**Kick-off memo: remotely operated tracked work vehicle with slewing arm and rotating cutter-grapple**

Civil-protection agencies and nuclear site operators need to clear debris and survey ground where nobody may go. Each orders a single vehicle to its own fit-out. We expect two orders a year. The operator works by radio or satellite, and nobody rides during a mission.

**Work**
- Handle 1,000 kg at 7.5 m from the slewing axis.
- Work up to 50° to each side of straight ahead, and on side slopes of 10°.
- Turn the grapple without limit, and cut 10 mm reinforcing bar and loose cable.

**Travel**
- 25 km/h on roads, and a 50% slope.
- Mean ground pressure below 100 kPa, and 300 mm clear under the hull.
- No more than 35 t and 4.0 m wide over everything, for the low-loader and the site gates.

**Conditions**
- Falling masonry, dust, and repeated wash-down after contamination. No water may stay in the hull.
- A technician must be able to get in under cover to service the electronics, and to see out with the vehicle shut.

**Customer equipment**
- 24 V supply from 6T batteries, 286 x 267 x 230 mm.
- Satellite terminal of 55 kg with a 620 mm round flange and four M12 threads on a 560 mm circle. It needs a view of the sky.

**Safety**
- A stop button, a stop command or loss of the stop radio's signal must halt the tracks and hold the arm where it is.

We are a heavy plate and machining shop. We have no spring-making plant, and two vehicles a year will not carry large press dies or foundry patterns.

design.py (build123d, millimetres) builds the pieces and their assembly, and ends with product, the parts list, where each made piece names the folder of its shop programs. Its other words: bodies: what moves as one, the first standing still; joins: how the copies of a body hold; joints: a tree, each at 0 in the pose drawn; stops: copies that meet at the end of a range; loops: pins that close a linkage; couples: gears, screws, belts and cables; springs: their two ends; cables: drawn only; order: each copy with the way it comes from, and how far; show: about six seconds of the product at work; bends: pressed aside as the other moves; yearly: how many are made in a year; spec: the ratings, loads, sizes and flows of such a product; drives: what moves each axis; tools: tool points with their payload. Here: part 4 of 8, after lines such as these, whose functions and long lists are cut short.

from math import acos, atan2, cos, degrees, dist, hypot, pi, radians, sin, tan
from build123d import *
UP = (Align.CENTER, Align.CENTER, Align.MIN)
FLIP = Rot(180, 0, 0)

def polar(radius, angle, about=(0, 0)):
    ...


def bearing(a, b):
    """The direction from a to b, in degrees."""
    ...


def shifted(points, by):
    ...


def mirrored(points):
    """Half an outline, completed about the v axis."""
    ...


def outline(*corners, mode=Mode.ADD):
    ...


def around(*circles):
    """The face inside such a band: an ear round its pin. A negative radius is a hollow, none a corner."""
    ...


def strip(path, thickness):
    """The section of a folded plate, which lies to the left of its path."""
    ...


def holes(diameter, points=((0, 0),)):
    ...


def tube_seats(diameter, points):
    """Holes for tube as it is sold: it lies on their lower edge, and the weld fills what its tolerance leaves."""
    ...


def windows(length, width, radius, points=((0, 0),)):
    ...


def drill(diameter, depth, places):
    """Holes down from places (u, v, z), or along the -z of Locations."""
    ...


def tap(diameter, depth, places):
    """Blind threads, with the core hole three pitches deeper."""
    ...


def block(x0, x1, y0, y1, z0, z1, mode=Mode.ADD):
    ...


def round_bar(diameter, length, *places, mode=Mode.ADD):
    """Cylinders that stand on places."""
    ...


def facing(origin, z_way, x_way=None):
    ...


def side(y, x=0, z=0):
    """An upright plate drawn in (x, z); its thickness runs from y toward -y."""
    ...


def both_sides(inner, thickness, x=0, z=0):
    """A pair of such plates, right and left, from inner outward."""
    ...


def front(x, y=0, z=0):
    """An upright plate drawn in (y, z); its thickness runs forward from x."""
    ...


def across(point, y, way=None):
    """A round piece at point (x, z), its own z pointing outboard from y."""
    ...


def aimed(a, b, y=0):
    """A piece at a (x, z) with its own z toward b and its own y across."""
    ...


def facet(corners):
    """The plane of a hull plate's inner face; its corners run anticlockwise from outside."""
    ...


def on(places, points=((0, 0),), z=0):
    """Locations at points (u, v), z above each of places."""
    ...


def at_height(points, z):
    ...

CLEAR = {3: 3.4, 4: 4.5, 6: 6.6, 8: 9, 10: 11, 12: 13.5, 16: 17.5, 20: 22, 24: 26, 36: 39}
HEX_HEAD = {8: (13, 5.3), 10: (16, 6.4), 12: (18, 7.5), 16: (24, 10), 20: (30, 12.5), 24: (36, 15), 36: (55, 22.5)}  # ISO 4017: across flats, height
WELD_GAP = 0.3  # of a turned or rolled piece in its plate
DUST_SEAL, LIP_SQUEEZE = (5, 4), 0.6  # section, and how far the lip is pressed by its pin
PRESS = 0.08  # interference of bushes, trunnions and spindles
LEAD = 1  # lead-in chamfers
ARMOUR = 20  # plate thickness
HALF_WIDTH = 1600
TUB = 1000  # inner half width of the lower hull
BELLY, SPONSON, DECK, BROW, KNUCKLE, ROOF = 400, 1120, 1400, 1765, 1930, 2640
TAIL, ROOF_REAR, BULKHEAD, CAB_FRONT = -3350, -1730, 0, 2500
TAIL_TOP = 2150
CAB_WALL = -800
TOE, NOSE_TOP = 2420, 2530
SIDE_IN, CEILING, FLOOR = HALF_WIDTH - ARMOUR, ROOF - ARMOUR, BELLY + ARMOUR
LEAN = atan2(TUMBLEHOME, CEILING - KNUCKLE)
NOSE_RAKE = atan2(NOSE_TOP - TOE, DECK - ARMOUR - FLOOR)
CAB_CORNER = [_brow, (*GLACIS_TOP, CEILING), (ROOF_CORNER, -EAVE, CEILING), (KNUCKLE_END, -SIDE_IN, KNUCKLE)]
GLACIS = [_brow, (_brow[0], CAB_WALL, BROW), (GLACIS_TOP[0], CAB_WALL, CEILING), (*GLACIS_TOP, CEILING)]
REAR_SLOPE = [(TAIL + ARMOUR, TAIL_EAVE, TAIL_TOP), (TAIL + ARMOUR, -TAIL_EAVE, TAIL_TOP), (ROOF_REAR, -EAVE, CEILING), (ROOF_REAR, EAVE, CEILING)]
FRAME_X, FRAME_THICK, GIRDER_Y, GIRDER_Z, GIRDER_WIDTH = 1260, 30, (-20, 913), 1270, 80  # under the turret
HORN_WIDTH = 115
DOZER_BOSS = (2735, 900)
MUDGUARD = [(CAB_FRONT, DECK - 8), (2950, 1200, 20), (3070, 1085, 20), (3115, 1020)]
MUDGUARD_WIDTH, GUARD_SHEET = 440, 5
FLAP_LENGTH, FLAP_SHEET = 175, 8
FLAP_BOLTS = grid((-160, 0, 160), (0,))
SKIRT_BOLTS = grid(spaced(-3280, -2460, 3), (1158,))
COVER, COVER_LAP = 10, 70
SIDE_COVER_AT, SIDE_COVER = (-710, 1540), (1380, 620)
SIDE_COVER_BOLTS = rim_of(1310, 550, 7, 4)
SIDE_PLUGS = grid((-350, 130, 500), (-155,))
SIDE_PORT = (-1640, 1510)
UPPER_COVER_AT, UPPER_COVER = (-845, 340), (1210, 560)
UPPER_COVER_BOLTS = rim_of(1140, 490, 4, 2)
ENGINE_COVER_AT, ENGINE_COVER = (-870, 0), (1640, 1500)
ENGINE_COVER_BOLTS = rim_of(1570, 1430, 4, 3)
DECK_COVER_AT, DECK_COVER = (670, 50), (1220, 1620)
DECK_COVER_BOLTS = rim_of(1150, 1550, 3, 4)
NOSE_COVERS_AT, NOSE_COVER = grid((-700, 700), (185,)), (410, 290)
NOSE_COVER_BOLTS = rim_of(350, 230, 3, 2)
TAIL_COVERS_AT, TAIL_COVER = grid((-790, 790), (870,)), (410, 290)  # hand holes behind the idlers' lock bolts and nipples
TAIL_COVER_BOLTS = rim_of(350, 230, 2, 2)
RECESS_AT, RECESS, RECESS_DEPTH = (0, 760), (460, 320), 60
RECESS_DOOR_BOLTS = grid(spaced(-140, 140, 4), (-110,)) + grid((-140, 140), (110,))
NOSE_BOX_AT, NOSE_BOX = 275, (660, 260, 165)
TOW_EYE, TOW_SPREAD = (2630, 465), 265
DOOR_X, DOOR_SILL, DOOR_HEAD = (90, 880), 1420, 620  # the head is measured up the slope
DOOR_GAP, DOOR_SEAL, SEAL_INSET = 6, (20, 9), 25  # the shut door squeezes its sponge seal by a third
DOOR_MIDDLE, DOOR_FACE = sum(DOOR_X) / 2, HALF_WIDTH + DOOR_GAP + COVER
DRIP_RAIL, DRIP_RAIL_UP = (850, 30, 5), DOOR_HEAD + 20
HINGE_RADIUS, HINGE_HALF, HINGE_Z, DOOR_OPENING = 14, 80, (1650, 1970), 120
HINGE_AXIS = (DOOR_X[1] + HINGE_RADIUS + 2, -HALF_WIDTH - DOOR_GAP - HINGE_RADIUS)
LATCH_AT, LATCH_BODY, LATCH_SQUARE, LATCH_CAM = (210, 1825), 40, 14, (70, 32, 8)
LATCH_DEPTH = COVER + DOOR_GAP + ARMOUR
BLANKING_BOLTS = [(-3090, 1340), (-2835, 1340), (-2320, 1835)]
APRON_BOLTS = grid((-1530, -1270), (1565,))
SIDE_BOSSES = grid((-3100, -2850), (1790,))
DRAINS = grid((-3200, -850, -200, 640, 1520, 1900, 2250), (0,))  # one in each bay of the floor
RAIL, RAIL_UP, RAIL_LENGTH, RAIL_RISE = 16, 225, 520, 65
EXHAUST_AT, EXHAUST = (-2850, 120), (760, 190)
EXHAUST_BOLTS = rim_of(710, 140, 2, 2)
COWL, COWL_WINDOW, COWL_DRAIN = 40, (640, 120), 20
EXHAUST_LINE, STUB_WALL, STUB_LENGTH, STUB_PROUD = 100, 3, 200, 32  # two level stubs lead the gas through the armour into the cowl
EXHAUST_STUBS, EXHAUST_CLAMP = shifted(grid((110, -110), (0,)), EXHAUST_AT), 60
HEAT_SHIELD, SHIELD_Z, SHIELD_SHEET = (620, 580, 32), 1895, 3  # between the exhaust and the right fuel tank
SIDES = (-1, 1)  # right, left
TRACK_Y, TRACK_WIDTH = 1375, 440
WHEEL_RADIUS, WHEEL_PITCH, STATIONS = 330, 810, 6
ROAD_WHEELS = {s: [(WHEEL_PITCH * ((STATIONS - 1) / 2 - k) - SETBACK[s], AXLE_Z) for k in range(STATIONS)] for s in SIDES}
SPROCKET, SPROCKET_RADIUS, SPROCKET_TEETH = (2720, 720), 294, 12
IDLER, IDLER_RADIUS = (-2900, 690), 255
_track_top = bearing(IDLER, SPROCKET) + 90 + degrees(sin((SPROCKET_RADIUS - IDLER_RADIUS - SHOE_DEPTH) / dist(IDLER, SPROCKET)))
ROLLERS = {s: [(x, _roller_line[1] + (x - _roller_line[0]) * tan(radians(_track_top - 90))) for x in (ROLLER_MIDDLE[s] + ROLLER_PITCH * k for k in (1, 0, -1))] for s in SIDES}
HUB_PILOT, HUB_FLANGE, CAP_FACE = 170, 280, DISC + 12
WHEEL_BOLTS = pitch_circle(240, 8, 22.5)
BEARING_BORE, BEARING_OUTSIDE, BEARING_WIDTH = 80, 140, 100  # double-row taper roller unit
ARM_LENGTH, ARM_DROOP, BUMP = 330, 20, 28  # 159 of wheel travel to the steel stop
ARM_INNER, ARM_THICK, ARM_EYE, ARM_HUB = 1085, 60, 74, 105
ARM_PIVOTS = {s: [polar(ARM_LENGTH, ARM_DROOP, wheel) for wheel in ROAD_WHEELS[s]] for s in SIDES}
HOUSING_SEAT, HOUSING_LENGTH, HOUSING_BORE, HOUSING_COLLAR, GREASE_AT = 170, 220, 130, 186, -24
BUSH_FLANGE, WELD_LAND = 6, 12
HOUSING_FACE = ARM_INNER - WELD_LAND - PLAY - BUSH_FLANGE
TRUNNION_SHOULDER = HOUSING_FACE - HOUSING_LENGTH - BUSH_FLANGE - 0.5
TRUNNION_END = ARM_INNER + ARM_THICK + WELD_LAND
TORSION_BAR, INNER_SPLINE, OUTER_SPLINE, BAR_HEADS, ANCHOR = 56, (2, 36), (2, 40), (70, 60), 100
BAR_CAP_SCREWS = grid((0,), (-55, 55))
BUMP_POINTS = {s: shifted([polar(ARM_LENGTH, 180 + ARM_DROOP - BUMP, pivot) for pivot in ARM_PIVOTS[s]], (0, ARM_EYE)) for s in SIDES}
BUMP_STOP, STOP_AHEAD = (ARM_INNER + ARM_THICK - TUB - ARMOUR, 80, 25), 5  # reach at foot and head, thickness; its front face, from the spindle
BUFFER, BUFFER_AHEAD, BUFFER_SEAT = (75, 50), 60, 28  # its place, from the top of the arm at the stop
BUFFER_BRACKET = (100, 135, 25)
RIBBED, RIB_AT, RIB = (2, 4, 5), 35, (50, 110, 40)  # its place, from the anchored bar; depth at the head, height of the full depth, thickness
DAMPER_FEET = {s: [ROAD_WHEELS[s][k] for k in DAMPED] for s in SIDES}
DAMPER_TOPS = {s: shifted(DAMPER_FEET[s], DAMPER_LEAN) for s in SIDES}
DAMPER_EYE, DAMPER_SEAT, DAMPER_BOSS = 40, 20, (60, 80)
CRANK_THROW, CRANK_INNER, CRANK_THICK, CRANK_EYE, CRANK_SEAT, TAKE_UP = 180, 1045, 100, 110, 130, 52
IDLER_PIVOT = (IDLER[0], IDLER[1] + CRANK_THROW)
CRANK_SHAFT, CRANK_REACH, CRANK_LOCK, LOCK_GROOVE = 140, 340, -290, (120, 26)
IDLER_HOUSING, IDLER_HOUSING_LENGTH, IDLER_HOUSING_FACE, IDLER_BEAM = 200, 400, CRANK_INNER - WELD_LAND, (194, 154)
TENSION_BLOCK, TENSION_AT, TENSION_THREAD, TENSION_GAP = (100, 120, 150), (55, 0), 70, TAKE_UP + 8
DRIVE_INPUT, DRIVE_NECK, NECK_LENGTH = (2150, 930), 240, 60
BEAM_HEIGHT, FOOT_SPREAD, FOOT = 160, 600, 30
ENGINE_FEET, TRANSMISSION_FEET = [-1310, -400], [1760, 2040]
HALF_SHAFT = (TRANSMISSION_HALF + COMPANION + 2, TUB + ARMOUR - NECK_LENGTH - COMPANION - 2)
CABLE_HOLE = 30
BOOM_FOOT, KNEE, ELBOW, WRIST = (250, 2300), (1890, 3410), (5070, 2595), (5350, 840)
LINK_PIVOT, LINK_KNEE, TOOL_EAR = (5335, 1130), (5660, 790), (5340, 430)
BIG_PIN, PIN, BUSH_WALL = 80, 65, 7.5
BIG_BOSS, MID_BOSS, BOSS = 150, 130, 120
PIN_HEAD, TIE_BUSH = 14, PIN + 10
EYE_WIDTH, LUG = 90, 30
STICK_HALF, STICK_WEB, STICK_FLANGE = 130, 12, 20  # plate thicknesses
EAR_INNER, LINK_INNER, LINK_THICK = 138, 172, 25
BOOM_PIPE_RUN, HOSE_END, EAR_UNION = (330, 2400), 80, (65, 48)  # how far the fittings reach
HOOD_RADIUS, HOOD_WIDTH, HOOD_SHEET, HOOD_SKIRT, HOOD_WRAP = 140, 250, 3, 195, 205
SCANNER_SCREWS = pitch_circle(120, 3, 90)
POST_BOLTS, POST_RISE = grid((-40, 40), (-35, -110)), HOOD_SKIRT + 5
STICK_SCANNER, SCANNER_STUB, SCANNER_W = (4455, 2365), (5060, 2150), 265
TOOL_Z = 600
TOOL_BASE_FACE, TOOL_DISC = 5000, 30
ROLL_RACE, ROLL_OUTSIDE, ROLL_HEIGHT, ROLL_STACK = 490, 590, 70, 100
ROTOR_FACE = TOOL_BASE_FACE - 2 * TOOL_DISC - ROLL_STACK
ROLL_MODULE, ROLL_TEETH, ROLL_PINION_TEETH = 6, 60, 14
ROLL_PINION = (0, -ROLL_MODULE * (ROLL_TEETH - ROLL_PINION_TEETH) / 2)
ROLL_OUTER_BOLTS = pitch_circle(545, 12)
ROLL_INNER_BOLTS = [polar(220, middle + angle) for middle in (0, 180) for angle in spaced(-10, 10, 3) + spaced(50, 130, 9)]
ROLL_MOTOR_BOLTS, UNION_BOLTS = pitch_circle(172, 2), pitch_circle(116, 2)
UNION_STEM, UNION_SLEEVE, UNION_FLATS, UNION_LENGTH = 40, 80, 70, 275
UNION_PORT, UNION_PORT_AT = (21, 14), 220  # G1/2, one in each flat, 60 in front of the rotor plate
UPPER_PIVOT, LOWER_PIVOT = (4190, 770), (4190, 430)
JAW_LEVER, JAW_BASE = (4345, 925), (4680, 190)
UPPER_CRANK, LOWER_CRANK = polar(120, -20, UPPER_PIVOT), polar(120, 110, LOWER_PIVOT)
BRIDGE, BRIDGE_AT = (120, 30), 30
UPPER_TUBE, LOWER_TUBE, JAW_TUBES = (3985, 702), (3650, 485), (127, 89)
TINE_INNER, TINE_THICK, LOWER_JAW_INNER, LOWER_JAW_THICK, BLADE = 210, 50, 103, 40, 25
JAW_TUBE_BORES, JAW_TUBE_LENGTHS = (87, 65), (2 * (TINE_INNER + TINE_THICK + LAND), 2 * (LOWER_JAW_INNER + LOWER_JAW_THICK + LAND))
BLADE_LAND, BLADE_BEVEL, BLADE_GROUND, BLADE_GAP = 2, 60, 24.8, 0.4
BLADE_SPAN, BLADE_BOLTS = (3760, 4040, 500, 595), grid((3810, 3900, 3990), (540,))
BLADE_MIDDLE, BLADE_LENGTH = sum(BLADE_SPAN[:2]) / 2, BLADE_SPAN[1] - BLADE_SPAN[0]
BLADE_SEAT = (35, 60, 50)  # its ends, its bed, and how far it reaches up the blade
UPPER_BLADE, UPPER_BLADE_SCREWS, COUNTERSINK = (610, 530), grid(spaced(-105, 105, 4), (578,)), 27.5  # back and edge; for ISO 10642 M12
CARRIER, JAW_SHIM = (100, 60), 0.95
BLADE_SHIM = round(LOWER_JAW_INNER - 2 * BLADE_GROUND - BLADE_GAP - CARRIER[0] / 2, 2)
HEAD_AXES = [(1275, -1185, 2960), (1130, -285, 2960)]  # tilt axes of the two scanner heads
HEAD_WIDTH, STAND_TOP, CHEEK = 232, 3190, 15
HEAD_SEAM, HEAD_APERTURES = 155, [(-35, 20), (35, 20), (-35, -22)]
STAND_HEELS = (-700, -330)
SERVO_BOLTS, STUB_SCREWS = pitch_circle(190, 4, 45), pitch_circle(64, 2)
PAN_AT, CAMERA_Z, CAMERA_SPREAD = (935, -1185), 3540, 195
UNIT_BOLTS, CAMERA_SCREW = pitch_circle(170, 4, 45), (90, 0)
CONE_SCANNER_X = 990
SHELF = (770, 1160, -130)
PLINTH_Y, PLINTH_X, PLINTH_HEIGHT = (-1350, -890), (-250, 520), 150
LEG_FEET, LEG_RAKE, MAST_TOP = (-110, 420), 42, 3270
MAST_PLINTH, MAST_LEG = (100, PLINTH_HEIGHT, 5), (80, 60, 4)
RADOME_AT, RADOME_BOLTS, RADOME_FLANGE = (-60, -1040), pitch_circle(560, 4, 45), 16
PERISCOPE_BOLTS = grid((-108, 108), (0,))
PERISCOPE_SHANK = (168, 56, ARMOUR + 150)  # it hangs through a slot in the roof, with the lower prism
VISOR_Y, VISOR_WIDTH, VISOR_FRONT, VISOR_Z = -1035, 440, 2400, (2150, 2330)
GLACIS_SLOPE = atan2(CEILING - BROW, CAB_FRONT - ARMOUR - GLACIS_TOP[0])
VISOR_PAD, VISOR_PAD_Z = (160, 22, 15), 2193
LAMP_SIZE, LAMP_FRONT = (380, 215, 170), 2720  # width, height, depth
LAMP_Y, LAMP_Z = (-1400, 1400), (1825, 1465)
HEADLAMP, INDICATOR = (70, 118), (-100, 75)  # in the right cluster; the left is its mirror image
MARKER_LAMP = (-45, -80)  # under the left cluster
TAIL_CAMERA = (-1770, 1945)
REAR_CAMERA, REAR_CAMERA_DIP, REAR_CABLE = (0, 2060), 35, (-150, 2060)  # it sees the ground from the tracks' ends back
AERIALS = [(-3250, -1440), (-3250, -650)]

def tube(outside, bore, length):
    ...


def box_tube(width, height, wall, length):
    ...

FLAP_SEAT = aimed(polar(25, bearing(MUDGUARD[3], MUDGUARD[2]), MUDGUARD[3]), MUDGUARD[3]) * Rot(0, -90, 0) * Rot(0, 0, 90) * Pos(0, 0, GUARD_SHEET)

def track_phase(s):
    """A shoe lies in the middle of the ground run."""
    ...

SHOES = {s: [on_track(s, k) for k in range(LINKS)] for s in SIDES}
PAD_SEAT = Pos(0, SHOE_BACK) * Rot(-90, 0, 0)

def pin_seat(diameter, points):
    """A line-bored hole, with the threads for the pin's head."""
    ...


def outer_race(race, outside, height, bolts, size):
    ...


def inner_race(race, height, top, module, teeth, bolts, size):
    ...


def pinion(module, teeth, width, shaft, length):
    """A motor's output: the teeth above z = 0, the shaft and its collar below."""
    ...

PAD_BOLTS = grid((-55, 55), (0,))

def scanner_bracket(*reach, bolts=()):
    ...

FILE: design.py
def make_post_scanner_bracket():
    return scanner_bracket((-75, -HOOD_SKIRT - 150), (75, -HOOD_SKIRT - 150), (75, -100), (-75, -100), bolts=shifted(POST_BOLTS, (0, -POST_RISE)))


def make_scanner_stub():
    return tube(89, 73, SCANNER_W - STICK_HALF)


def make_range_scanner():
    with BuildPart() as p:
        with BuildSketch(Plane.XZ):
            outline((0, 0), (85, 0), (85, 110), (60, 120), (72, 200), (72, 215, 5), (0, 215))
        revolve(axis=Axis.Z)
        round_bar(8, 16, *at_height(SCANNER_SCREWS, 0), mode=Mode.SUBTRACT)
    return p.part


# ======================================================================== Cutter-grapple
def make_tool_ear():
    with BuildPart() as p:
        with BuildSketch():
            around((TOOL_BASE_FACE, TOOL_Z - 260), (*TOOL_EAR, 95), (5500, 635, -130), (*WRIST, 95), (TOOL_BASE_FACE, TOOL_Z + 260))
            pin_seat(PIN, [WRIST, TOOL_EAR])
            holes(CLEAR[24], [*EAR_HOSES, EAR_CABLE])
        extrude(amount=LUG)
    return p.part


EAR_HOSES, EAR_CABLE = [(5200, 640), (5200, 560)], (5200, 480)


def make_ear_union():
    with BuildPart() as p:
        with BuildSketch():
            RegularPolygon(HEX_HEAD[24][0] / 2, 6, major_radius=False)
        extrude(amount=12)
        round_bar(31, EAR_UNION[0])
        round_bar(24, EAR_UNION[1], (0, 0, -EAR_UNION[1]))
        drill(14, sum(EAR_UNION), [(0, 0, EAR_UNION[0])])
    return p.part


def make_tool_disc():
    with BuildPart() as p:
        with BuildSketch():
            Circle(ROLL_OUTSIDE / 2 + 15)
            holes(16, ROLL_OUTER_BOLTS + shifted(ROLL_MOTOR_BOLTS, ROLL_PINION))
            holes(82)
            holes(102, [ROLL_PINION])
            holes(12, UNION_BOLTS)
        extrude(amount=TOOL_DISC)
    return p.part


def make_tool_drum():
    return tube(ROLL_OUTSIDE + 50 + WELD_GAP, ROLL_OUTSIDE + 30 + WELD_GAP, 200)


def make_roll_outer_ring():
    return outer_race(ROLL_RACE, ROLL_OUTSIDE, ROLL_HEIGHT, ROLL_OUTER_BOLTS, 16)


def make_roll_inner_ring():
    return inner_race(ROLL_RACE, ROLL_HEIGHT, ROLL_STACK, ROLL_MODULE, ROLL_TEETH, ROLL_INNER_BOLTS, 16)


def make_roll_motor():
    with BuildPart() as p:
        with BuildSketch():
            around((-86, 0, 20), (0, 0, 70), (86, 0, 20), (0, 0, 70))
        extrude(amount=16)
        round_bar(136, 260)  # motor and spring brake
        round_bar(101.6, TOOL_DISC + 8, (0, 0, -TOOL_DISC - 8))
        drill(40.2, 80, [(0, 0, 41.5)])
        drill(62, 21, [(0, 0, 60.5)])
        drill(CLEAR[16], 16, at_height(ROLL_MOTOR_BOLTS, 16))
    return p.part


def make_roll_pinion():
    return pinion(ROLL_MODULE, ROLL_PINION_TEETH, 60, 40, TOOL_DISC + 50)


def make_union_stem():
    with BuildPart() as p:
        with BuildSketch():
            around((-58, 0, 15), (0, 0, 46), (58, 0, 15), (0, 0, 46))
        extrude(amount=14)
        round_bar(80, 142, (0, 0, -32))
        round_bar(70, 50, (0, 0, 110))  # encoder and slip ring
        round_bar(UNION_STEM, UNION_LENGTH, (0, 0, -UNION_LENGTH))
        round_bar(UNION_STEM + 16, 8, (0, 0, -UNION_LENGTH - 8))
        drill(CLEAR[12], 14, at_height(UNION_BOLTS, 14))
    return p.part


def make_union_sleeve():
    """Its flats are driven by the rotor plate, and carry the two ports in front of it."""
    r, flat = UNION_SLEEVE / 2, UNION_FLATS / 2
    with BuildPart() as p:
        round_bar(UNION_SLEEVE, UNION_LENGTH - 33, (0, 0, 0.5 - UNION_LENGTH))
        for s in SIDES:
            block(*sorted((s * flat, s * r)), -r, r, -UNION_LENGTH, -120, Mode.SUBTRACT)
        drill(UNION_STEM + 0.1, UNION_LENGTH, [(0, 0, 0)])
        drill(*UNION_PORT, [facing((s * flat, 0, -UNION_PORT_AT), (s, 0, 0)) for s in SIDES])
    return p.part


def make_rotor_plate():
    with BuildPart() as p:
        with BuildSketch():
            Circle(ROLL_OUTSIDE / 2 + 5)
            windows(UNION_FLATS + 1, UNION_SLEEVE + 10, 8)
            holes(CLEAR[16], ROLL_INNER_BOLTS)
        extrude(amount=TOOL_DISC)
    return p.part


def make_frame_plate():
    with BuildPart() as p:
        with BuildSketch():
            around((ROTOR_FACE, TOOL_Z + 215), (4620, 1050, -280), (*UPPER_PIVOT, 100), (*LOWER_PIVOT, 95), (4440, 230, 50), (*JAW_BASE, 100), (ROTOR_FACE - 60, TOOL_Z - 240), (ROTOR_FACE, TOOL_Z - 215))
            pin_seat(PIN, [UPPER_PIVOT, LOWER_PIVOT, JAW_BASE])
            holes(90, [(4480, 500)])
        extrude(amount=LINK_THICK)
    return p.part


def make_frame_tie():
    return tube(70, 50, 2 * LINK_INNER)


def make_jaw_lever():
    """The upper blade's back and ends bed in its notch."""
    (r0, r1, *_), back, lug = BLADE_SPAN, UPPER_BLADE[0], BLADE_SEAT[0]
    with BuildPart() as p:
        with BuildSketch():
            around((r0 - 20, back - 25, 20), (r1, back, 22), (*UPPER_CRANK, 62), (*JAW_LEVER, 66), (4130, 1000, -150), (*UPPER_TUBE, 100), (r0 - 5, back + 40, 30))
            outline((r1, back - 45), (r1 + lug, back - 45, 10), (r1 + lug, back + 10), (r1, back + 10))
            with Locations((BLADE_MIDDLE, back)):
                Rectangle(BLADE_LENGTH + 2, 100, align=(Align.CENTER, Align.MAX), mode=Mode.SUBTRACT)
            tube_seats(BOSS, [UPPER_PIVOT])
            tube_seats(JAW_TUBES[0], [UPPER_TUBE])
            pin_seat(PIN, [JAW_LEVER, UPPER_CRANK])
        extrude(amount=LUG)
    return p.part


def make_upper_jaw_tube():
    return tube(JAW_TUBES[0], JAW_TUBE_BORES[0], JAW_TUBE_LENGTHS[0])


def tube_cap(outside):
    """It lies on the tube's end, and leaves a land for its weld."""
    with BuildPart() as p:
        Cylinder(outside / 2 - 7, GUARD_SHEET, align=UP)
    return p.part


def make_upper_tube_cap():
    return tube_cap(JAW_TUBES[0])


def make_lower_tube_cap():
    return tube_cap(JAW_TUBES[1])


def make_tine():
    with BuildPart() as p:
        with BuildSketch():
            outline((3140, 405, 8), (3245, 410, 8), (3420, 560), (3450, 545), (3510, 595, 20), (3640, 600), (3680, 580), (3720, 605), (4075, 620, 80), (4075, 805, 80), (3780, 745, 400), (3500, 765, 120), (3305, 645, 150))
            tube_seats(JAW_TUBES[0], [UPPER_TUBE])
        extrude(amount=TINE_THICK)
    return p.part

def make_lower_jaw_plate():
    with BuildPart() as p:
        with BuildSketch():
            outline((3300, 560, 6), (3570, 398, 120), (3990, 390, 200), (4275, 325, 85), (4275, 510, 60), (4170, 595, 30), (3720, 595), (3660, 570), (3610, 605), (3550, 570), (3490, 605), (3430, 575), (3320, 610, 6))
            with Locations(LOWER_CRANK):
                Circle(64)
            tube_seats(BOSS, [LOWER_PIVOT])
            tube_seats(JAW_TUBES[1], [LOWER_TUBE])
            pin_seat(PIN, [LOWER_CRANK])
            holes(CLEAR[16], BLADE_BOLTS)
        extrude(amount=LOWER_JAW_THICK)
    return p.part


def make_lower_jaw_tube():
    return tube(JAW_TUBES[1], JAW_TUBE_BORES[1], JAW_TUBE_LENGTHS[1])


def blade(back, edge):
    """Its shearing face is z = 0, and the bevel falls back from there."""
    heel = edge + (BLADE_GROUND - BLADE_LAND) / tan(radians(BLADE_BEVEL)) * (1 if back > edge else -1)
    with BuildSketch(Plane.YZ) as section:
        outline((back, 0), (edge, 0), (edge, BLADE_LAND), (heel, BLADE_GROUND), (back, BLADE_GROUND))
    extrude(section.sketch, amount=BLADE_LENGTH / 2, both=True)


def make_blade():
    with BuildPart() as p:
        blade(*BLADE_SPAN[2:])
        drill(16, BLADE_GROUND, at_height(shifted(BLADE_BOLTS, (-BLADE_MIDDLE, 0)), BLADE_GROUND))
    return p.part


def make_upper_blade():
    """Its screws are sunk below the shearing face, which passes the lower blade."""
    with BuildPart() as p:
        blade(*UPPER_BLADE)
        with Locations(*on([Pos()], UPPER_BLADE_SCREWS)), Locations(FLIP):
            CounterSinkHole(CLEAR[12] / 2, COUNTERSINK / 2, counter_sink_angle=90)
    return p.part


def make_blade_carrier():
    """It is welded under and between the jaw levers; its z runs along the blades."""
    width, height = CARRIER
    with BuildPart() as p:
        Box(width, height, BLADE_LENGTH)
        tap(12, 26, [facing((s * width / 2, z - UPPER_BLADE[0] + height / 2, r), (s, 0, 0)) for s in SIDES for r, z in UPPER_BLADE_SCREWS])
    return p.part


def make_blade_shim():
    """Thinner or thicker ones set the gap in the welded jaws, and again when a blade is reground."""
    with BuildPart() as p:
        with BuildSketch():
            with Locations((0, UPPER_BLADE[0] - 2)):
                Rectangle(BLADE_LENGTH - 4, CARRIER[1] - 4, align=(Align.CENTER, Align.MAX))
            holes(CLEAR[12], UPPER_BLADE_SCREWS)
        extrude(amount=BLADE_SHIM)
    return p.part


def make_jaw_shim():
    return tube(110, PIN + 0.5, JAW_SHIM)


def make_blade_seat():
    """Welded to the jaw, it takes the cut and the thrust along the blade; the bolts only keep the blade in it."""
    z0, (end, bed, up) = BLADE_SPAN[2], BLADE_SEAT
    half = (BLADE_LENGTH + WELD_GAP) / 2
    with BuildPart() as p:
        with BuildSketch():
            outline(*mirrored([(half + end, z0 - bed, 15), (half + end, z0 + up, 10), (half, z0 + up), (half, z0)]))
        extrude(amount=ARMOUR)
    return p.part


def make_jaw_tie_rod():
    """Waisted to pass the jaws' bosses."""
    way = bearing(UPPER_CRANK, LOWER_CRANK)
    neck = lambda eye, angle: (*polar(85, way + angle, eye), -30)
    with BuildPart() as p:
        with BuildSketch():
            around((*UPPER_CRANK, 52), neck(UPPER_CRANK, -50), neck(LOWER_CRANK, -130), (*LOWER_CRANK, 52), neck(LOWER_CRANK, 130), neck(UPPER_CRANK, 50))
            holes(TIE_BUSH, [UPPER_CRANK, LOWER_CRANK])
        extrude(amount=EYE_WIDTH)
    return p.part


def make_tie_rod_bush():
    """It leaves room for a dust seal at each end."""
    r, outer, half = (PIN + PRESS) / 2, (TIE_BUSH + PRESS) / 2, EYE_WIDTH / 2 - DUST_SEAL[1]
    with BuildPart() as p:
        with BuildSketch(Plane.XZ):
            outline((r + LEAD, -half), (outer - LEAD, -half), (outer, 3 * LEAD - half), (outer, half), (r + LEAD, half), (r, half - LEAD), (r, LEAD - half))
        revolve(axis=Axis.Z)
    return p.part


def make_jaw_crank():
    with BuildPart() as p:
        with BuildSketch():
            around((*LOWER_PIVOT, 85), (*LOWER_CRANK, 58))
            tube_seats(BOSS, [LOWER_PIVOT])
            holes(PIN, [LOWER_CRANK])
        extrude(amount=LUG)
    return p.part


def make_frame_bridge():
    """A pair of them makes one beam of the two spacer bosses."""
    with BuildPart() as p:
        with BuildSketch():
            Rectangle(2 * LINK_INNER, BRIDGE[0])
        extrude(amount=BRIDGE[1])
    return p.part


# ======================================================================== Sensors, lamps and aerials
def stand_cheek(heel):
    """Drawn from the tilt axis."""
    foot, top = ROOF - HEAD_AXES[0][2], STAND_TOP - HEAD_AXES[0][2]
    with BuildPart() as p:
        with BuildSketch():
            around((heel, foot), (-30, foot), (0, 0, 128), (-30, top), (min(heel / 2, -250), top))
            holes(44)
            holes(8, SERVO_BOLTS + STUB_SCREWS)
        extrude(amount=CHEEK)
    return p.part


def make_roof_cheek():
    return stand_cheek(STAND_HEELS[0])


def make_shelf_cheek():
    return stand_cheek(STAND_HEELS[1])


def stand_top(length, unit_x):
    with BuildPart() as p:
        with BuildSketch():
            outline((-length, -160, 30), (-20, -160, 30), (-20, 160, 30), (-length, 160, 30))
            holes(8, shifted(UNIT_BOLTS, (unit_x, 0)))
            holes(CABLE_HOLE, [(unit_x, 0)])
        extrude(amount=CHEEK)
    return p.part


def make_camera_table():
    return stand_top(520, PAN_AT[0] - HEAD_AXES[0][0])


def make_scanner_table():
    return stand_top(270, CONE_SCANNER_X - HEAD_AXES[1][0])


def make_sensor_shelf():
    with BuildPart() as p:
        with BuildSketch():
            outline((SHELF[0], CAB_WALL), (SHELF[1], CAB_WALL), (SHELF[1], SHELF[2], 30), (SHELF[0], SHELF[2], 30))
        extrude(amount=ARMOUR)
    return p.part


def make_shelf_gusset():
    with BuildPart() as p:
        with BuildSketch():
            outline((CAB_WALL, CEILING), (CAB_WALL, CEILING - 260), (CAB_WALL + 160, CEILING - 90, 100), (SHELF[2] - 100, CEILING - 30), (SHELF[2] - 100, CEILING))
        extrude(amount=ARMOUR)
    return p.part


def make_tilt_servo():
    with BuildPart() as p:
        with BuildSketch(Plane.XZ):
            outline((20.05, 0), (112, 0), (112, 10), (78, 10), (78, 70, 8), (45, 70), (45, 85, 5), (0, 85), (0, 40.5), (31, 40.5), (31, 19.5), (20.05, 19.5))
        revolve(axis=Axis.Z)
        drill(CLEAR[8], 10, at_height(SERVO_BOLTS, 10))
    return p.part


def make_tilt_shaft():
    with BuildPart() as p:
        round_bar(40, 80, (0, 0, -60))
        round_bar(60, 20, (0, 0, 20))
        block(-20, 20, 16, 20, -60, -CHEEK - 1, Mode.SUBTRACT)  # driving flat
    return p.part


def make_stub_axle():
    with BuildPart() as p:
        with BuildSketch(Plane.XZ):
            outline((0, -55), (19, -55), (19.95, -53), (19.95, -CHEEK), (21.9, -CHEEK), (21.9, 0), (42, 0), (42, 9), (41, 10), (0, 10))
        revolve(axis=Axis.Z)
        drill(CLEAR[8], 10, at_height(STUB_SCREWS, 10))
    return p.part


def make_scanner_head():
    """Drawn from the tilt axis, looking along +x; its z points to the right."""
    half = HEAD_WIDTH / 2
    with BuildPart() as p:
        round_bar(280, HEAD_WIDTH, (0, 0, -half))
        with BuildSketch():
            outline((60, -118), (285, -118, 10), (285, 118, 10), (60, 118))
        extrude(amount=half - 2, both=True)
        block(281, 286, -45, 45, -60, 60, Mode.SUBTRACT)  # window
        drill(36, 6, [front(281, v, -w) for w, v in HEAD_APERTURES])
        with BuildSketch(Plane.YZ.offset(HEAD_SEAM)):
            Rectangle(240, HEAD_WIDTH)
            Rectangle(230, HEAD_WIDTH - 10, mode=Mode.SUBTRACT)
        extrude(amount=5, mode=Mode.SUBTRACT)  # the front cover's seam
        with BuildSketch(Plane.XY.offset(half)):
            Circle(20.05)
            with Locations((0, 26.05)):
                Rectangle(50, 20, mode=Mode.SUBTRACT)
        extrude(amount=-50, mode=Mode.SUBTRACT)
        round_bar(40, 45, (0, 0, -half), mode=Mode.SUBTRACT)
    return p.part


def unit_foot():
    round_bar(200, 10)
    drill(CLEAR[8], 10, at_height(UNIT_BOLTS, 10))


def make_cone_scanner():
    with BuildPart() as p:
        with BuildSketch(Plane.XZ):
            outline((0, 0), (70, 0), (70, 25), (92, 30), (112, 170), (120, 170), (120, 190, 6), (0, 195))
        revolve(axis=Axis.Z)
        unit_foot()
        block(-165, -85, -55, 55, 30, 185)
        drill(24, 190, at_height(UNIT_BOLTS, 200))
    return p.part


PAN_HEIGHT = 170


def make_pan_base():
    with BuildPart() as p:
        with BuildSketch(Plane.XZ):
            outline((0, 0), (55, 0), (55, PAN_HEIGHT), (25.05, PAN_HEIGHT), (25.05, PAN_HEIGHT - 59.5), (36, PAN_HEIGHT - 59.5), (36, PAN_HEIGHT - 80.5), (0, PAN_HEIGHT - 80.5))
        revolve(axis=Axis.Z)
        unit_foot()
    return p.part


def make_pan_housing():
    """Drawn from the tilt axis."""
    bottom = STAND_TOP + CHEEK + PAN_HEIGHT + 1 - CAMERA_Z
    with BuildPart() as p:
        block(-90, 90, -95, 95, bottom, 75)
        fillet(p.edges(), 18)
        round_bar(50, 70, (0, 0, bottom - 61))
        round_bar(70, 20, (0, 0, bottom - 81))
        round_bar(40.1, 200, facing((0, -100, 0), (0, 1, 0)), mode=Mode.SUBTRACT)
        round_bar(62, 41, facing((0, -20.5, 0), (0, 1, 0)), mode=Mode.SUBTRACT)
    return p.part


def make_camera_shaft():
    half = CAMERA_SPREAD - 60
    with BuildPart() as p:
        round_bar(40, 2 * half, (0, 0, -half))
        round_bar(60, 40, (0, 0, -20))
    return p.part


def make_camera():
    """It looks along +z; its socket on the +x side is clamped on the tilt shaft."""
    with BuildPart() as p:
        with BuildSketch(Plane.XZ):
            outline((0, -140), (82, -140, 15), (82, 235), (74, 235), (74, 215), (26, 215), (26, 205), (0, 205))
        revolve(axis=Axis.Z)
        round_bar(76, 98, front(0))
        drill(40.05, 39, [front(98)])
        drill(8, 38, [(*CAMERA_SCREW, 38)])
    return p.part


def make_camera_lens():
    with BuildPart() as p:
        Cylinder(25.95, 8, align=UP)
    return p.part


def make_mast_plinth():
    return box_tube(*MAST_PLINTH, PLINTH_X[1] - PLINTH_X[0])


LEG_RISE = MAST_TOP - ROOF - PLINTH_HEIGHT


def make_mast_leg():
    length = LEG_RISE / cos(radians(LEG_RAKE))
    with BuildPart() as p:
        add(box_tube(*MAST_LEG, length + 200))
        for s in SIDES:
            split(bisect_by=Plane((0, 0, s * length / 2), z_dir=(s * sin(radians(LEG_RAKE)), 0, s * cos(radians(LEG_RAKE)))), keep=Keep.BOTTOM)
    return p.part


def make_mast_table():
    back = LEG_FEET[0] - LEG_RISE * tan(radians(LEG_RAKE)) - 80
    with BuildPart() as p:
        with BuildSketch():
            outline((back, PLINTH_Y[0] - 60, 40), (520, PLINTH_Y[0] - 60, 120), (520, -760, 120), (back, -760, 40))
            holes(200, [RADOME_AT])
            holes(CLEAR[12], shifted(RADOME_BOLTS, RADOME_AT))
        extrude(amount=CHEEK)
    return p.part


def make_radome():
    with BuildPart() as p:
        with BuildSketch(Plane.XZ):
            outline((0, -60), (70, -60, 20), (95, 0), (310, 0), (310, RADOME_FLANGE), (240, RADOME_FLANGE), (240, 80), (430, 80), (430, 175, 50), (200, 215, 600), (0, 215))
        revolve(axis=Axis.Z)
        drill(12, RADOME_FLANGE, at_height(RADOME_BOLTS, RADOME_FLANGE))
    return p.part


def make_beacon():
    with BuildPart() as p:
        with BuildSketch(Plane.XZ):
            outline((0, -25), (8, -25), (8, 0), (30, 0), (30, 12), (14, 20), (14, 220), (50, 235), (46, 370, 25), (0, 370))
        revolve(axis=Axis.Z)
    return p.part


def make_periscope():
    """It looks along +y, and is looked into from the other side, under the roof."""
    width, depth, drop = PERISCOPE_SHANK
    with BuildPart() as p:
        Box(240, 60, 8, align=UP)
        with BuildSketch(Plane.YZ):
            outline((-55, 0), (55, 0), (55, 105, 8), (0, 105, 8), (-55, 50))
        extrude(amount=92, both=True)
        block(-78, 78, 47, 56, 30, 85, Mode.SUBTRACT)
        with BuildSketch():
            RectangleRounded(width, depth, 4)
        extrude(amount=-drop)
        block(-78, 78, -depth / 2, 8 - depth / 2, 15 - drop, 70 - drop, Mode.SUBTRACT)
        drill(CLEAR[10], 8, at_height(PERISCOPE_BOLTS, 8))
    return p.part


def make_periscope_glass():
    with BuildPart() as p:
        Box(155.8, 54.8, 5, align=UP)
    return p.part


def glacis_x(z):
    return CAB_FRONT - ARMOUR - (z - BROW) / tan(GLACIS_SLOPE) + ARMOUR / sin(GLACIS_SLOPE)


def make_visor_cheek():
    low, high = VISOR_Z
    with BuildPart() as p:
        with BuildSketch():
            outline((glacis_x(low - 90), low - 90), (VISOR_FRONT, low, 20), (VISOR_FRONT, high - COVER), (glacis_x(high - COVER), high - COVER))
        extrude(amount=COVER)
    return p.part


def make_visor_boss():
    return tube(70, 30, 25)


def make_visor_pad():
    with BuildPart() as p:
        Box(*VISOR_PAD, align=UP)
    return p.part


def make_visor_roof():
    with BuildPart() as p:
        with BuildSketch():
            outline((glacis_x(VISOR_Z[1] - COVER), -VISOR_WIDTH / 2 - 8), (VISOR_FRONT + 25, -VISOR_WIDTH / 2 - 8, 15), (VISOR_FRONT + 25, VISOR_WIDTH / 2 + 8, 15), (glacis_x(VISOR_Z[1] - COVER), VISOR_WIDTH / 2 + 8))
        extrude(amount=COVER)
    return p.part


VISOR_PANE, VISOR_FACE_Z = (380, 80), 2250


def make_visor_face():
    """Its chin runs back to the glacis."""
    low, high = VISOR_Z
    with BuildPart() as p:
        with BuildSketch():
            strip([(glacis_x(low - 70) + 1, low - 70), (VISOR_FRONT - 10, low + 14, 26), (VISOR_FRONT - 10, high - COVER)], COVER)
        extrude(amount=VISOR_WIDTH / 2 - COVER, both=True)
        block(VISOR_FRONT - 25, VISOR_FRONT, VISOR_FACE_Z - VISOR_PANE[1] / 2, VISOR_FACE_Z + VISOR_PANE[1] / 2, -VISOR_PANE[0] / 2, VISOR_PANE[0] / 2, Mode.SUBTRACT)
    return p.part


def make_visor_glass():
    with BuildPart() as p:
        Box(VISOR_PANE[0] - 0.4, VISOR_PANE[1] - 0.4, 25, align=UP)
    return p.part


def make_lamp_shelf():
    """Drawn from the front edge of its floor; its holes suit either side."""
    width, height, depth = LAMP_SIZE
    with BuildPart() as p:
        with BuildSketch():
            strip([(-depth, height), (-depth, 0, 13), (0, 0)], GUARD_SHEET)
        extrude(amount=width / 2 - GUARD_SHEET, both=True)
        drill(CLEAR[12], GUARD_SHEET, [front(GUARD_SHEET - depth, z, s * y) for y, z in (HEADLAMP, INDICATOR) for s in SIDES])
        drill(CLEAR[12], GUARD_SHEET, [facing((MARKER_LAMP[0], GUARD_SHEET, -MARKER_LAMP[1]), (0, 1, 0))])
    return p.part


def make_lamp_guard():
    width, height, depth = LAMP_SIZE
    half = width / 2 - GUARD_SHEET
    with BuildPart() as p:
        with BuildSketch():
            strip([(-half, 0), (-half, height + 8, 8), (half, height + 8, 8), (half, 0)], GUARD_SHEET)
        extrude(amount=depth)
    return p.part


LAMP_HEEL = (CAB_FRONT, 1590)


def make_lamp_gusset():
    with BuildPart() as p:
        with BuildSketch():
            outline(LAMP_HEEL, (LAMP_FRONT - 5, LAMP_Z[0] - 25), (LAMP_FRONT - 5, LAMP_Z[0]), (CAB_FRONT + 60, LAMP_Z[0]), (CAB_FRONT, BROW - 5))
        extrude(amount=GUARD_SHEET)
    return p.part


def make_lamp_apron():
    with BuildPart() as p:
        with BuildSketch():
            Rectangle(dist(LAMP_HEEL, (LAMP_FRONT - 5, LAMP_Z[0] - 25)) - 6, LAMP_SIZE[0] - 40, align=(Align.MIN, Align.CENTER))
        extrude(amount=GUARD_SHEET)
    return p.part


def make_lamp_stand():
    slope = tan(radians(bearing(*MUDGUARD[:2])))
    top = lambda x: (x, MUDGUARD[0][1] + (x - CAB_FRONT) * slope + GUARD_SHEET * hypot(1, slope))
    with BuildPart() as p:
        with BuildSketch():
            outline(top(LAMP_FRONT - LAMP_SIZE[2] + 15), top(LAMP_FRONT - 5), (LAMP_FRONT - 5, LAMP_Z[1]), (LAMP_FRONT - LAMP_SIZE[2] + 15, LAMP_Z[1]))
        extrude(amount=COVER)
    return p.part


def lamp(diameter, depth):
    """Its M12 stud is hollow, for the leads."""
    r = diameter / 2
    with BuildPart() as p:
        with BuildSketch(Plane.XZ):
            outline((0, -22), (6, -22), (6, 0), (r / 2, 0), (r, depth / 2, 30), (r, depth - 15, 6), (r / 2, depth, 60), (0, depth))
        revolve(axis=Axis.Z)
    return p.part


def make_headlamp():
    return lamp(150, 150)


def make_indicator():
    return lamp(105, 140)


def make_marker_lamp():
    """It hangs from its stud."""
    with BuildPart() as p:
        block(-35, 35, -55, 55, -80, 0)
        fillet(p.edges().filter_by(Axis.X), 12)
        block(31, 35, -40, 40, -60, -25, Mode.SUBTRACT)
        round_bar(12, 22)
    return p.part


def make_tail_bracket():
    with BuildPart() as p:
        with BuildSketch():
            outline((-SIDE_IN + 130, TAIL_CAMERA[1] - 170, 20), (-SIDE_IN + 130, TAIL_CAMERA[1] - 90, 20), (TAIL_CAMERA[0] + 125, TAIL_CAMERA[1] - 90), (TAIL_CAMERA[0] + 125, TAIL_CAMERA[1] + 170, 20),
                    (TAIL_CAMERA[0] - 125, TAIL_CAMERA[1] + 170, 20), (TAIL_CAMERA[0] - 125, TAIL_CAMERA[1] - 170, 20))
            holes(CLEAR[8], shifted(SCANNER_SCREWS, TAIL_CAMERA))
            holes(CABLE_HOLE, [TAIL_CAMERA])
        extrude(amount=COVER)
    return p.part


def make_tail_camera():
    with BuildPart() as p:
        with BuildSketch():
            RectangleRounded(220, 300, 20)
        extrude(amount=140)
        drill(90, 8, [(0, 70, 140)])
        round_bar(8, 16, *at_height(SCANNER_SCREWS, 0), mode=Mode.SUBTRACT)
    return p.part


def make_tail_lens():
    with BuildPart() as p:
        Cylinder(44.95, 8, align=UP)
    return p.part


REAR_LENS_SEAT = Pos(0, 0, 70) * Rot(-REAR_CAMERA_DIP, 0, 0)


def make_rear_camera():
    """It stands on the tail plate with its y downward."""
    rise = 45 * tan(radians(REAR_CAMERA_DIP))
    with BuildPart() as p:
        Box(140, 60, 8, align=UP)
        with BuildSketch(Plane.YZ):
            outline((-45, 0), (45, 0), (45, 70 - rise, 6), (-45, 70 + rise, 6))
        extrude(amount=38, both=True)
        drill(52, 8, [REAR_LENS_SEAT])
        drill(CLEAR[10], 8, at_height(PAD_BOLTS, 8))
    return p.part


AERIAL_FOOT, AERIAL_STUD = TAIL_TOP + 100, 25


def make_aerial_bracket():
    with BuildPart() as p:
        with BuildSketch():
            strip([(TAIL, TAIL_TOP - 130), (TAIL, AERIAL_FOOT - 8, 12), (AERIALS[0][0] + 45, AERIAL_FOOT - 8)], 8)
        extrude(amount=45, both=True)
        drill(CLEAR[16], 8, [facing((AERIALS[0][0], AERIAL_FOOT, 0), (0, 1, 0))])
    return p.part


def aerial(height):
    with BuildPart() as p:
        with BuildSketch(Plane.XZ):
            outline((0, -AERIAL_STUD), (8, -AERIAL_STUD), (8, 0), (35, 0), (35, 15), (20, 30), (20, 170), (9, 200), (5, height), (0, height))
        revolve(axis=Axis.Z)
    return p.part


def make_whip_aerial():
    return aerial(1750)


def make_short_aerial():
    return aerial(1450)


def make_stop_button():
    with BuildPart() as p:
        with BuildSketch(Plane.XZ):
            outline((0, -25), (8, -25), (8, 0), (40, 0), (40, 50), (14, 50), (14, 65), (28, 65), (28, 85, 12), (0, 85))
        revolve(axis=Axis.Z)
    return p.part


# ======================================================================== Where each copy stands, and the screws' sizes
AT = {}
BOLTS = {}
CAP_SCREWS = {}
NUTS = {}

# Hull. Each *_FACE has its z pointing outward from the plate's outside.
NOSE_FACE = facing((TOE, 0, FLOOR), (cos(NOSE_RAKE), 0, -sin(NOSE_RAKE))) * Pos(0, 0, ARMOUR)
RIGHT_FACE = side(-HALF_WIDTH)
RIGHT_UPPER_FACE = facing((0, -SIDE_IN, KNUCKLE), (0, -cos(LEAN), sin(LEAN))) * Pos(0, 0, ARMOUR)
LEFT_UPPER_FACE = facing((0, SIDE_IN, KNUCKLE), (0, cos(LEAN), sin(LEAN))) * Pos(0, 0, ARMOUR)
RECESS_FACE = NOSE_FACE * Pos(*RECESS_AT, -ARMOUR - RECESS_DEPTH)
LATCH_SEAT = side(-DOOR_FACE, *LATCH_AT)
CAM_SEAT = LATCH_SEAT * Pos(0, 0, -LATCH_DEPTH - LATCH_CAM[2])
STUB_MOUTHS = [facing(place.position - Vector(0, STUB_PROUD, 0), (0, 1, 0)) for place in on([RIGHT_UPPER_FACE], EXHAUST_STUBS, -ARMOUR / 2)]
MUDGUARD_Y = SIDE_IN - MUDGUARD_WIDTH / 2
AT |= {
    "Hull floor": [Pos(0, 0, BELLY)],
    "Drain valve": [Pos(*drain, BELLY) * FLIP for drain in DRAINS],
    "Right tub side": [side(-TUB)],
    "Left tub side": [side(TUB + ARMOUR)],
    "Turret frame": [front(FRAME_X)],
    "Right girder": [side(GIRDER_Y[0] + GIRDER_WIDTH / 2)],
    "Left girder": [side(GIRDER_Y[1] + GIRDER_WIDTH / 2)],
    "Nose plate": [NOSE_FACE * Pos(0, 0, -ARMOUR)],
    "Tail plate": [front(TAIL)],
    "Bulkhead": [front(BULKHEAD)],
    "Cross beam": [side(0, x, FLOOR + BEAM_HEIGHT / 2) for x in ENGINE_FEET + TRANSMISSION_FEET],
    "Left sponson": [Pos(0, 0, SPONSON)],
    "Right sponson": [Pos(0, 0, SPONSON + ARMOUR) * Rot(180, 0, 0)],
    "Sponson front": [front(CAB_FRONT - ARMOUR, s * (SIDE_IN + TUB + ARMOUR) / 2, (DECK + SPONSON) / 2) for s in SIDES],
    "Right side": [side(-SIDE_IN)],
    "Left side": [side(HALF_WIDTH)],
    "Right upper side": [RIGHT_UPPER_FACE * Pos(0, 0, -ARMOUR)],
    "Left upper side": [LEFT_UPPER_FACE * Rot(180, 0, 0)],
    "Deck": [Pos(0, 0, DECK - ARMOUR)],
    "Cab wall": [side(CAB_WALL)],
    "Cab front": [front(CAB_FRONT - ARMOUR)],
    "Glacis": [Location(facet(GLACIS))],
    "Cab corner": [Location(facet(CAB_CORNER))],
    "Rear slope": [Location(facet(REAR_SLOPE))],
    "Roof": [Pos(0, 0, CEILING)],
    "Step bar": [side(0, TOE + 60, FLOOR - 33)],
    "Tow eye": both_sides(TOW_SPREAD, 50),
    "Nose box": [NOSE_FACE * Pos(0, NOSE_BOX_AT) * Rot(0, -90, 0)],
    "Nose box end": [NOSE_FACE * Pos(u + 4, NOSE_BOX_AT) * Rot(0, -90, 0) for u in (12 - NOSE_BOX[0] / 2, NOSE_BOX[0] / 2 - 12)],
    "Recess frame": [RECESS_FACE],
    "Recess back": [RECESS_FACE * Pos(0, 0, -ARMOUR)],
    "Recess door": [RECESS_FACE],
    "Nose cover": on([NOSE_FACE], NOSE_COVERS_AT),
    "Tail cover": [front(TAIL, *at) * FLIP for at in TAIL_COVERS_AT],
    "Side cover": on([RIGHT_FACE], [SIDE_COVER_AT]),
    "Plain side cover": [across(SIDE_COVER_AT, HALF_WIDTH)],
    "Port ring": on([RIGHT_FACE], [SIDE_PORT]),
    "Side boss": on([RIGHT_FACE], SIDE_BOSSES),
    "Upper cover": [RIGHT_UPPER_FACE * Pos(*UPPER_COVER_AT), LEFT_UPPER_FACE * Pos(UPPER_COVER_AT[0], -UPPER_COVER_AT[1])],
    "Engine cover": [Pos(*ENGINE_COVER_AT, ROOF)],
    "Deck cover": [Pos(*DECK_COVER_AT, DECK)],
    "Exhaust grille": on([RIGHT_UPPER_FACE], [EXHAUST_AT], COWL),
    "Exhaust cowl": on([RIGHT_UPPER_FACE], [EXHAUST_AT]),
    "Exhaust stub": STUB_MOUTHS,
    "Exhaust clamp": on(STUB_MOUTHS, z=STUB_LENGTH - EXHAUST_CLAMP / 2),
    "Heat shield": [side(HEAT_SHIELD[1] - SIDE_IN, EXHAUST_AT[0], SHIELD_Z)],
    "Cab door": [front(DOOR_MIDDLE, -SIDE_IN, KNUCKLE)],
    "Door seal": [front(DOOR_MIDDLE, -SIDE_IN, KNUCKLE)],
    "Drip rail": [RIGHT_UPPER_FACE * Pos(DOOR_MIDDLE, DRIP_RAIL_UP + DRIP_RAIL[2]) * Rot(90, 0, 0)],
    "Door hinge": [Pos(*HINGE_AXIS, z) for z in HINGE_Z],
    "Hinge leaf": [Pos(*HINGE_AXIS, z) for z in HINGE_Z],
    "Hinge packer": [front(DOOR_X[1] - 35)],
    "Door latch": [LATCH_SEAT],
    "Latch handle": [LATCH_SEAT],
    "Latch cam": [CAM_SEAT],
    "Latch nut": [CAM_SEAT * FLIP],
    "Blanking bolt": on([RIGHT_FACE], BLANKING_BOLTS) + on([front(CAB_FRONT)], APRON_BOLTS),
    "Grab rail": [RIGHT_UPPER_FACE * Pos(DOOR_X[0] + 80, RAIL_UP, DOOR_GAP + COVER) * Rot(90, 0, 0)],
    "Horn guard": both_sides(TUB + ARMOUR, HORN_WIDTH),
    "Dozer boss": [across(DOZER_BOSS, s * TUB, -s) for s in SIDES],
    "Mudguard": [side(s * MUDGUARD_Y) for s in SIDES],
    "Mud flap": [Pos(0, s * MUDGUARD_Y) * FLAP_SEAT for s in SIDES],
    "Rear skirt": both_sides(HALF_WIDTH, GUARD_SHEET),
}

AT |= {
    "Blanking plug": on(AT["Side cover"], SIDE_PLUGS, COVER),
    "Skirt bolt": [across(bolt, s * (HALF_WIDTH + GUARD_SHEET)) for s in SIDES for bolt in SKIRT_BOLTS],
    "Flap strip": on(AT["Mud flap"], z=FLAP_SHEET),
    "Flap bolt": on(AT["Mud flap"], FLAP_BOLTS, FLAP_SHEET + GUARD_SHEET),
    "Flap nut": [nut * Rot(180, 0, 0) for nut in on(AT["Mud flap"], FLAP_BOLTS, -GUARD_SHEET)],
    "Cover bolt": on(AT["Side cover"] + AT["Plain side cover"], SIDE_COVER_BOLTS, COVER) + on(AT["Upper cover"], UPPER_COVER_BOLTS, COVER)
    + on(AT["Engine cover"], ENGINE_COVER_BOLTS, COVER) + on(AT["Deck cover"], DECK_COVER_BOLTS, COVER) + on(AT["Tail cover"], TAIL_COVER_BOLTS, COVER),
    "Nose cover bolt": on(AT["Nose cover"], NOSE_COVER_BOLTS, ARMOUR),
    "Grille bolt": on(AT["Recess door"], RECESS_DOOR_BOLTS, ARMOUR) + on(AT["Exhaust grille"], EXHAUST_BOLTS, ARMOUR),
}
BOLTS |= {"Skirt bolt": (10, 20), "Flap bolt": (8, 30), "Cover bolt": (16, 30), "Blanking bolt": (16, 20), "Nose cover bolt": (16, 40), "Grille bolt": (12, 40)}
NUTS |= {"Flap nut": 8, "Latch nut": 12}

# Running gear: the right side's six stations from the front, the left side's six, then the two idlers
AXLE_SIDES = [s for s in SIDES for _ in range(STATIONS)] + list(SIDES)
AXLES = [across(wheel, s * TRACK_Y) for s in SIDES for wheel in ROAD_WHEELS[s]] + [across(IDLER, s * TRACK_Y) for s in SIDES]
PIVOTS = [across(pivot, 0, s) for s in SIDES for pivot in ARM_PIVOTS[s]]
SPRUNG = len(PIVOTS)
SPROCKETS = [across(SPROCKET, s * TRACK_Y) * Rot(0, 0, -s * (_track_top + degrees(track_phase(s) / SPROCKET_RADIUS))) for s in SIDES]
TENSIONERS = [facing((IDLER[0] + CRANK_EYE + TENSION_GAP, s * (TUB + ARMOUR), IDLER[1]), (1, 0, 0), (0, s, 0)) for s in SIDES]
IDLER_HOUSINGS = [across(IDLER_PIVOT, s * IDLER_HOUSING_FACE) * Rot(0, 0, 180) for s in SIDES]  # lock bolt and nipple look aft
DAMPERS = [(s, top, foot) for s in SIDES for top, foot in zip(DAMPER_TOPS[s], DAMPER_FEET[s])]
DAMPER_Y, DAMPER_INNER = ARM_INNER - DAMPER_EYE / 2, ARM_INNER - DAMPER_EYE
HALF_SHAFT_ENDS = [[across(DRIVE_INPUT, s * y, way * s) for s in SIDES] for y, way in zip(HALF_SHAFT, (1, -1))]  # each with its z toward the other
AT |= {
    "Right track": [side(-TRACK_Y)],
    "Left track": [side(TRACK_Y)],
    "Track pad": [side(s * TRACK_Y) * shoe * PAD_SEAT for s in SIDES for shoe in SHOES[s]],
    "Arm housing": on(PIVOTS, z=HOUSING_FACE),
    "Trunnion bush": [pivot * seat for pivot in PIVOTS for seat in (Pos(0, 0, HOUSING_FACE), Pos(0, 0, HOUSING_FACE - HOUSING_LENGTH) * FLIP)],
    "Trunnion seal": on(PIVOTS, z=HOUSING_FACE + BUSH_FLANGE - DUST_SEAL[1]),
    "Trunnion": PIVOTS,
    "Trunnion nut": [pivot * Pos(0, 0, TRUNNION_SHOULDER) * FLIP for pivot in PIVOTS],
    "Road arm": [pivot * Pos(0, 0, ARM_INNER) * Rot(0, 0, -s * ARM_DROOP) for s, pivot in zip(AXLE_SIDES, PIVOTS)],
    "Torsion bar": on(PIVOTS, z=0.5 - TUB),
    "Bar cap": on(PIVOTS, z=TRUNNION_END),
    "Bar cap screw": on(PIVOTS, BAR_CAP_SCREWS, TRUNNION_END + 8),
    "Bar anchor": [facing((x, s * (TUB - ANCHOR), z), (0, s, 0), (-s, 0, 0)) for s in SIDES for x, z in ARM_PIVOTS[-s]],
    "Tub rib": [facing((ARM_PIVOTS[-s][k][0] - s * RIB_AT, s * TUB, 0), (-s, 0, 0), (0, -s, 0)) for s in SIDES for k in RIBBED],
    "Bump stop": [facing((x + STOP_AHEAD - BUMP_STOP[2] * (s > 0), s * (TUB + ARMOUR), z), (s, 0, 0), (0, s, 0)) for s in SIDES for x, z in BUMP_POINTS[s]],
    "Buffer bracket": [facing((x + STOP_AHEAD, s * (TUB + ARMOUR), z + BUFFER_SEAT + BUFFER_BRACKET[2] * (s < 0)), (0, 0, s)) for s in SIDES for x, z in BUMP_POINTS[s]],
    "Bump buffer": [Pos(x + BUFFER_AHEAD, s * (ARM_INNER + ARM_THICK / 2), z + BUFFER_SEAT) * FLIP for s in SIDES for x, z in BUMP_POINTS[s]],
    "Damper boss": [across(top, s * DAMPER_INNER) for s, top, _ in DAMPERS],
    "Damper barrel": [aimed(top, foot, s * DAMPER_Y) for s, top, foot in DAMPERS],
    "Damper rod": [aimed(top, foot, s * DAMPER_Y) * Pos(0, 0, dist(top, foot)) for s, top, foot in DAMPERS],
    "Damper screw": [across(top, s * ARM_INNER) for s, top, _ in DAMPERS] + [across(foot, s * DAMPER_INNER, -s) for s, _, foot in DAMPERS],
    "Idler beam": [side(IDLER_HOUSING_FACE - IDLER_HOUSING_LENGTH, *IDLER_PIVOT)],
    "Idler housing": IDLER_HOUSINGS,
    "Crank shaft": IDLER_HOUSINGS,
    "Crank lock bolt": [housing * front(LOCK_GROOVE[0] / 2 + 45, 0, CRANK_LOCK) for housing in IDLER_HOUSINGS],
    "Idler crank": [across((IDLER[0], IDLER[1] + CRANK_THROW / 2), s * CRANK_INNER) for s in SIDES],
    "Idler spindle": AXLES[SPRUNG:],
    "Housing nipple": [pivot * front(HOUSING_COLLAR / 2, 0, HOUSING_FACE + GREASE_AT) for pivot in PIVOTS] + [housing * front(IDLER_HOUSING / 2, 0, CRANK_LOCK / 2) for housing in IDLER_HOUSINGS],
    "Tension block": TENSIONERS,
    "Tension beam": [side(0, TENSIONERS[0].position.X + TENSION_BLOCK[2] / 2, IDLER[1])],
    "Spindle": AXLES[:SPRUNG],
    "Spindle nut": on(AXLES, z=BEARING_WIDTH / 2),
    "Bearing cone": AXLES,
    "Bearing cup": AXLES,
    "Wheel hub": AXLES,
    "Hub circlip": on(AXLES, z=BEARING_WIDTH / 2),
    "Hub cap": AXLES,
    "Wheel bolt": on(AXLES, WHEEL_BOLTS, CAP_FACE),
    "Wheel disc": [axle * turn for axle in AXLES[:SPRUNG] for turn in (FLIP, Pos())],
    "Tyre": [axle * turn for axle in AXLES[:SPRUNG] for turn in (FLIP, Pos())],
    "Idler disc": [axle * turn for axle in AXLES[SPRUNG:] for turn in (FLIP, Pos())],
    "Roller axle": [across(roller, s * (TUB + ARMOUR)) * Rot(0, 0, 90 + 90 * s) for s in SIDES for roller in ROLLERS[s]],
    "Final drive": [across(SPROCKET, -TUB - ARMOUR)],
    "Left final drive": [across(SPROCKET, TUB + ARMOUR)],
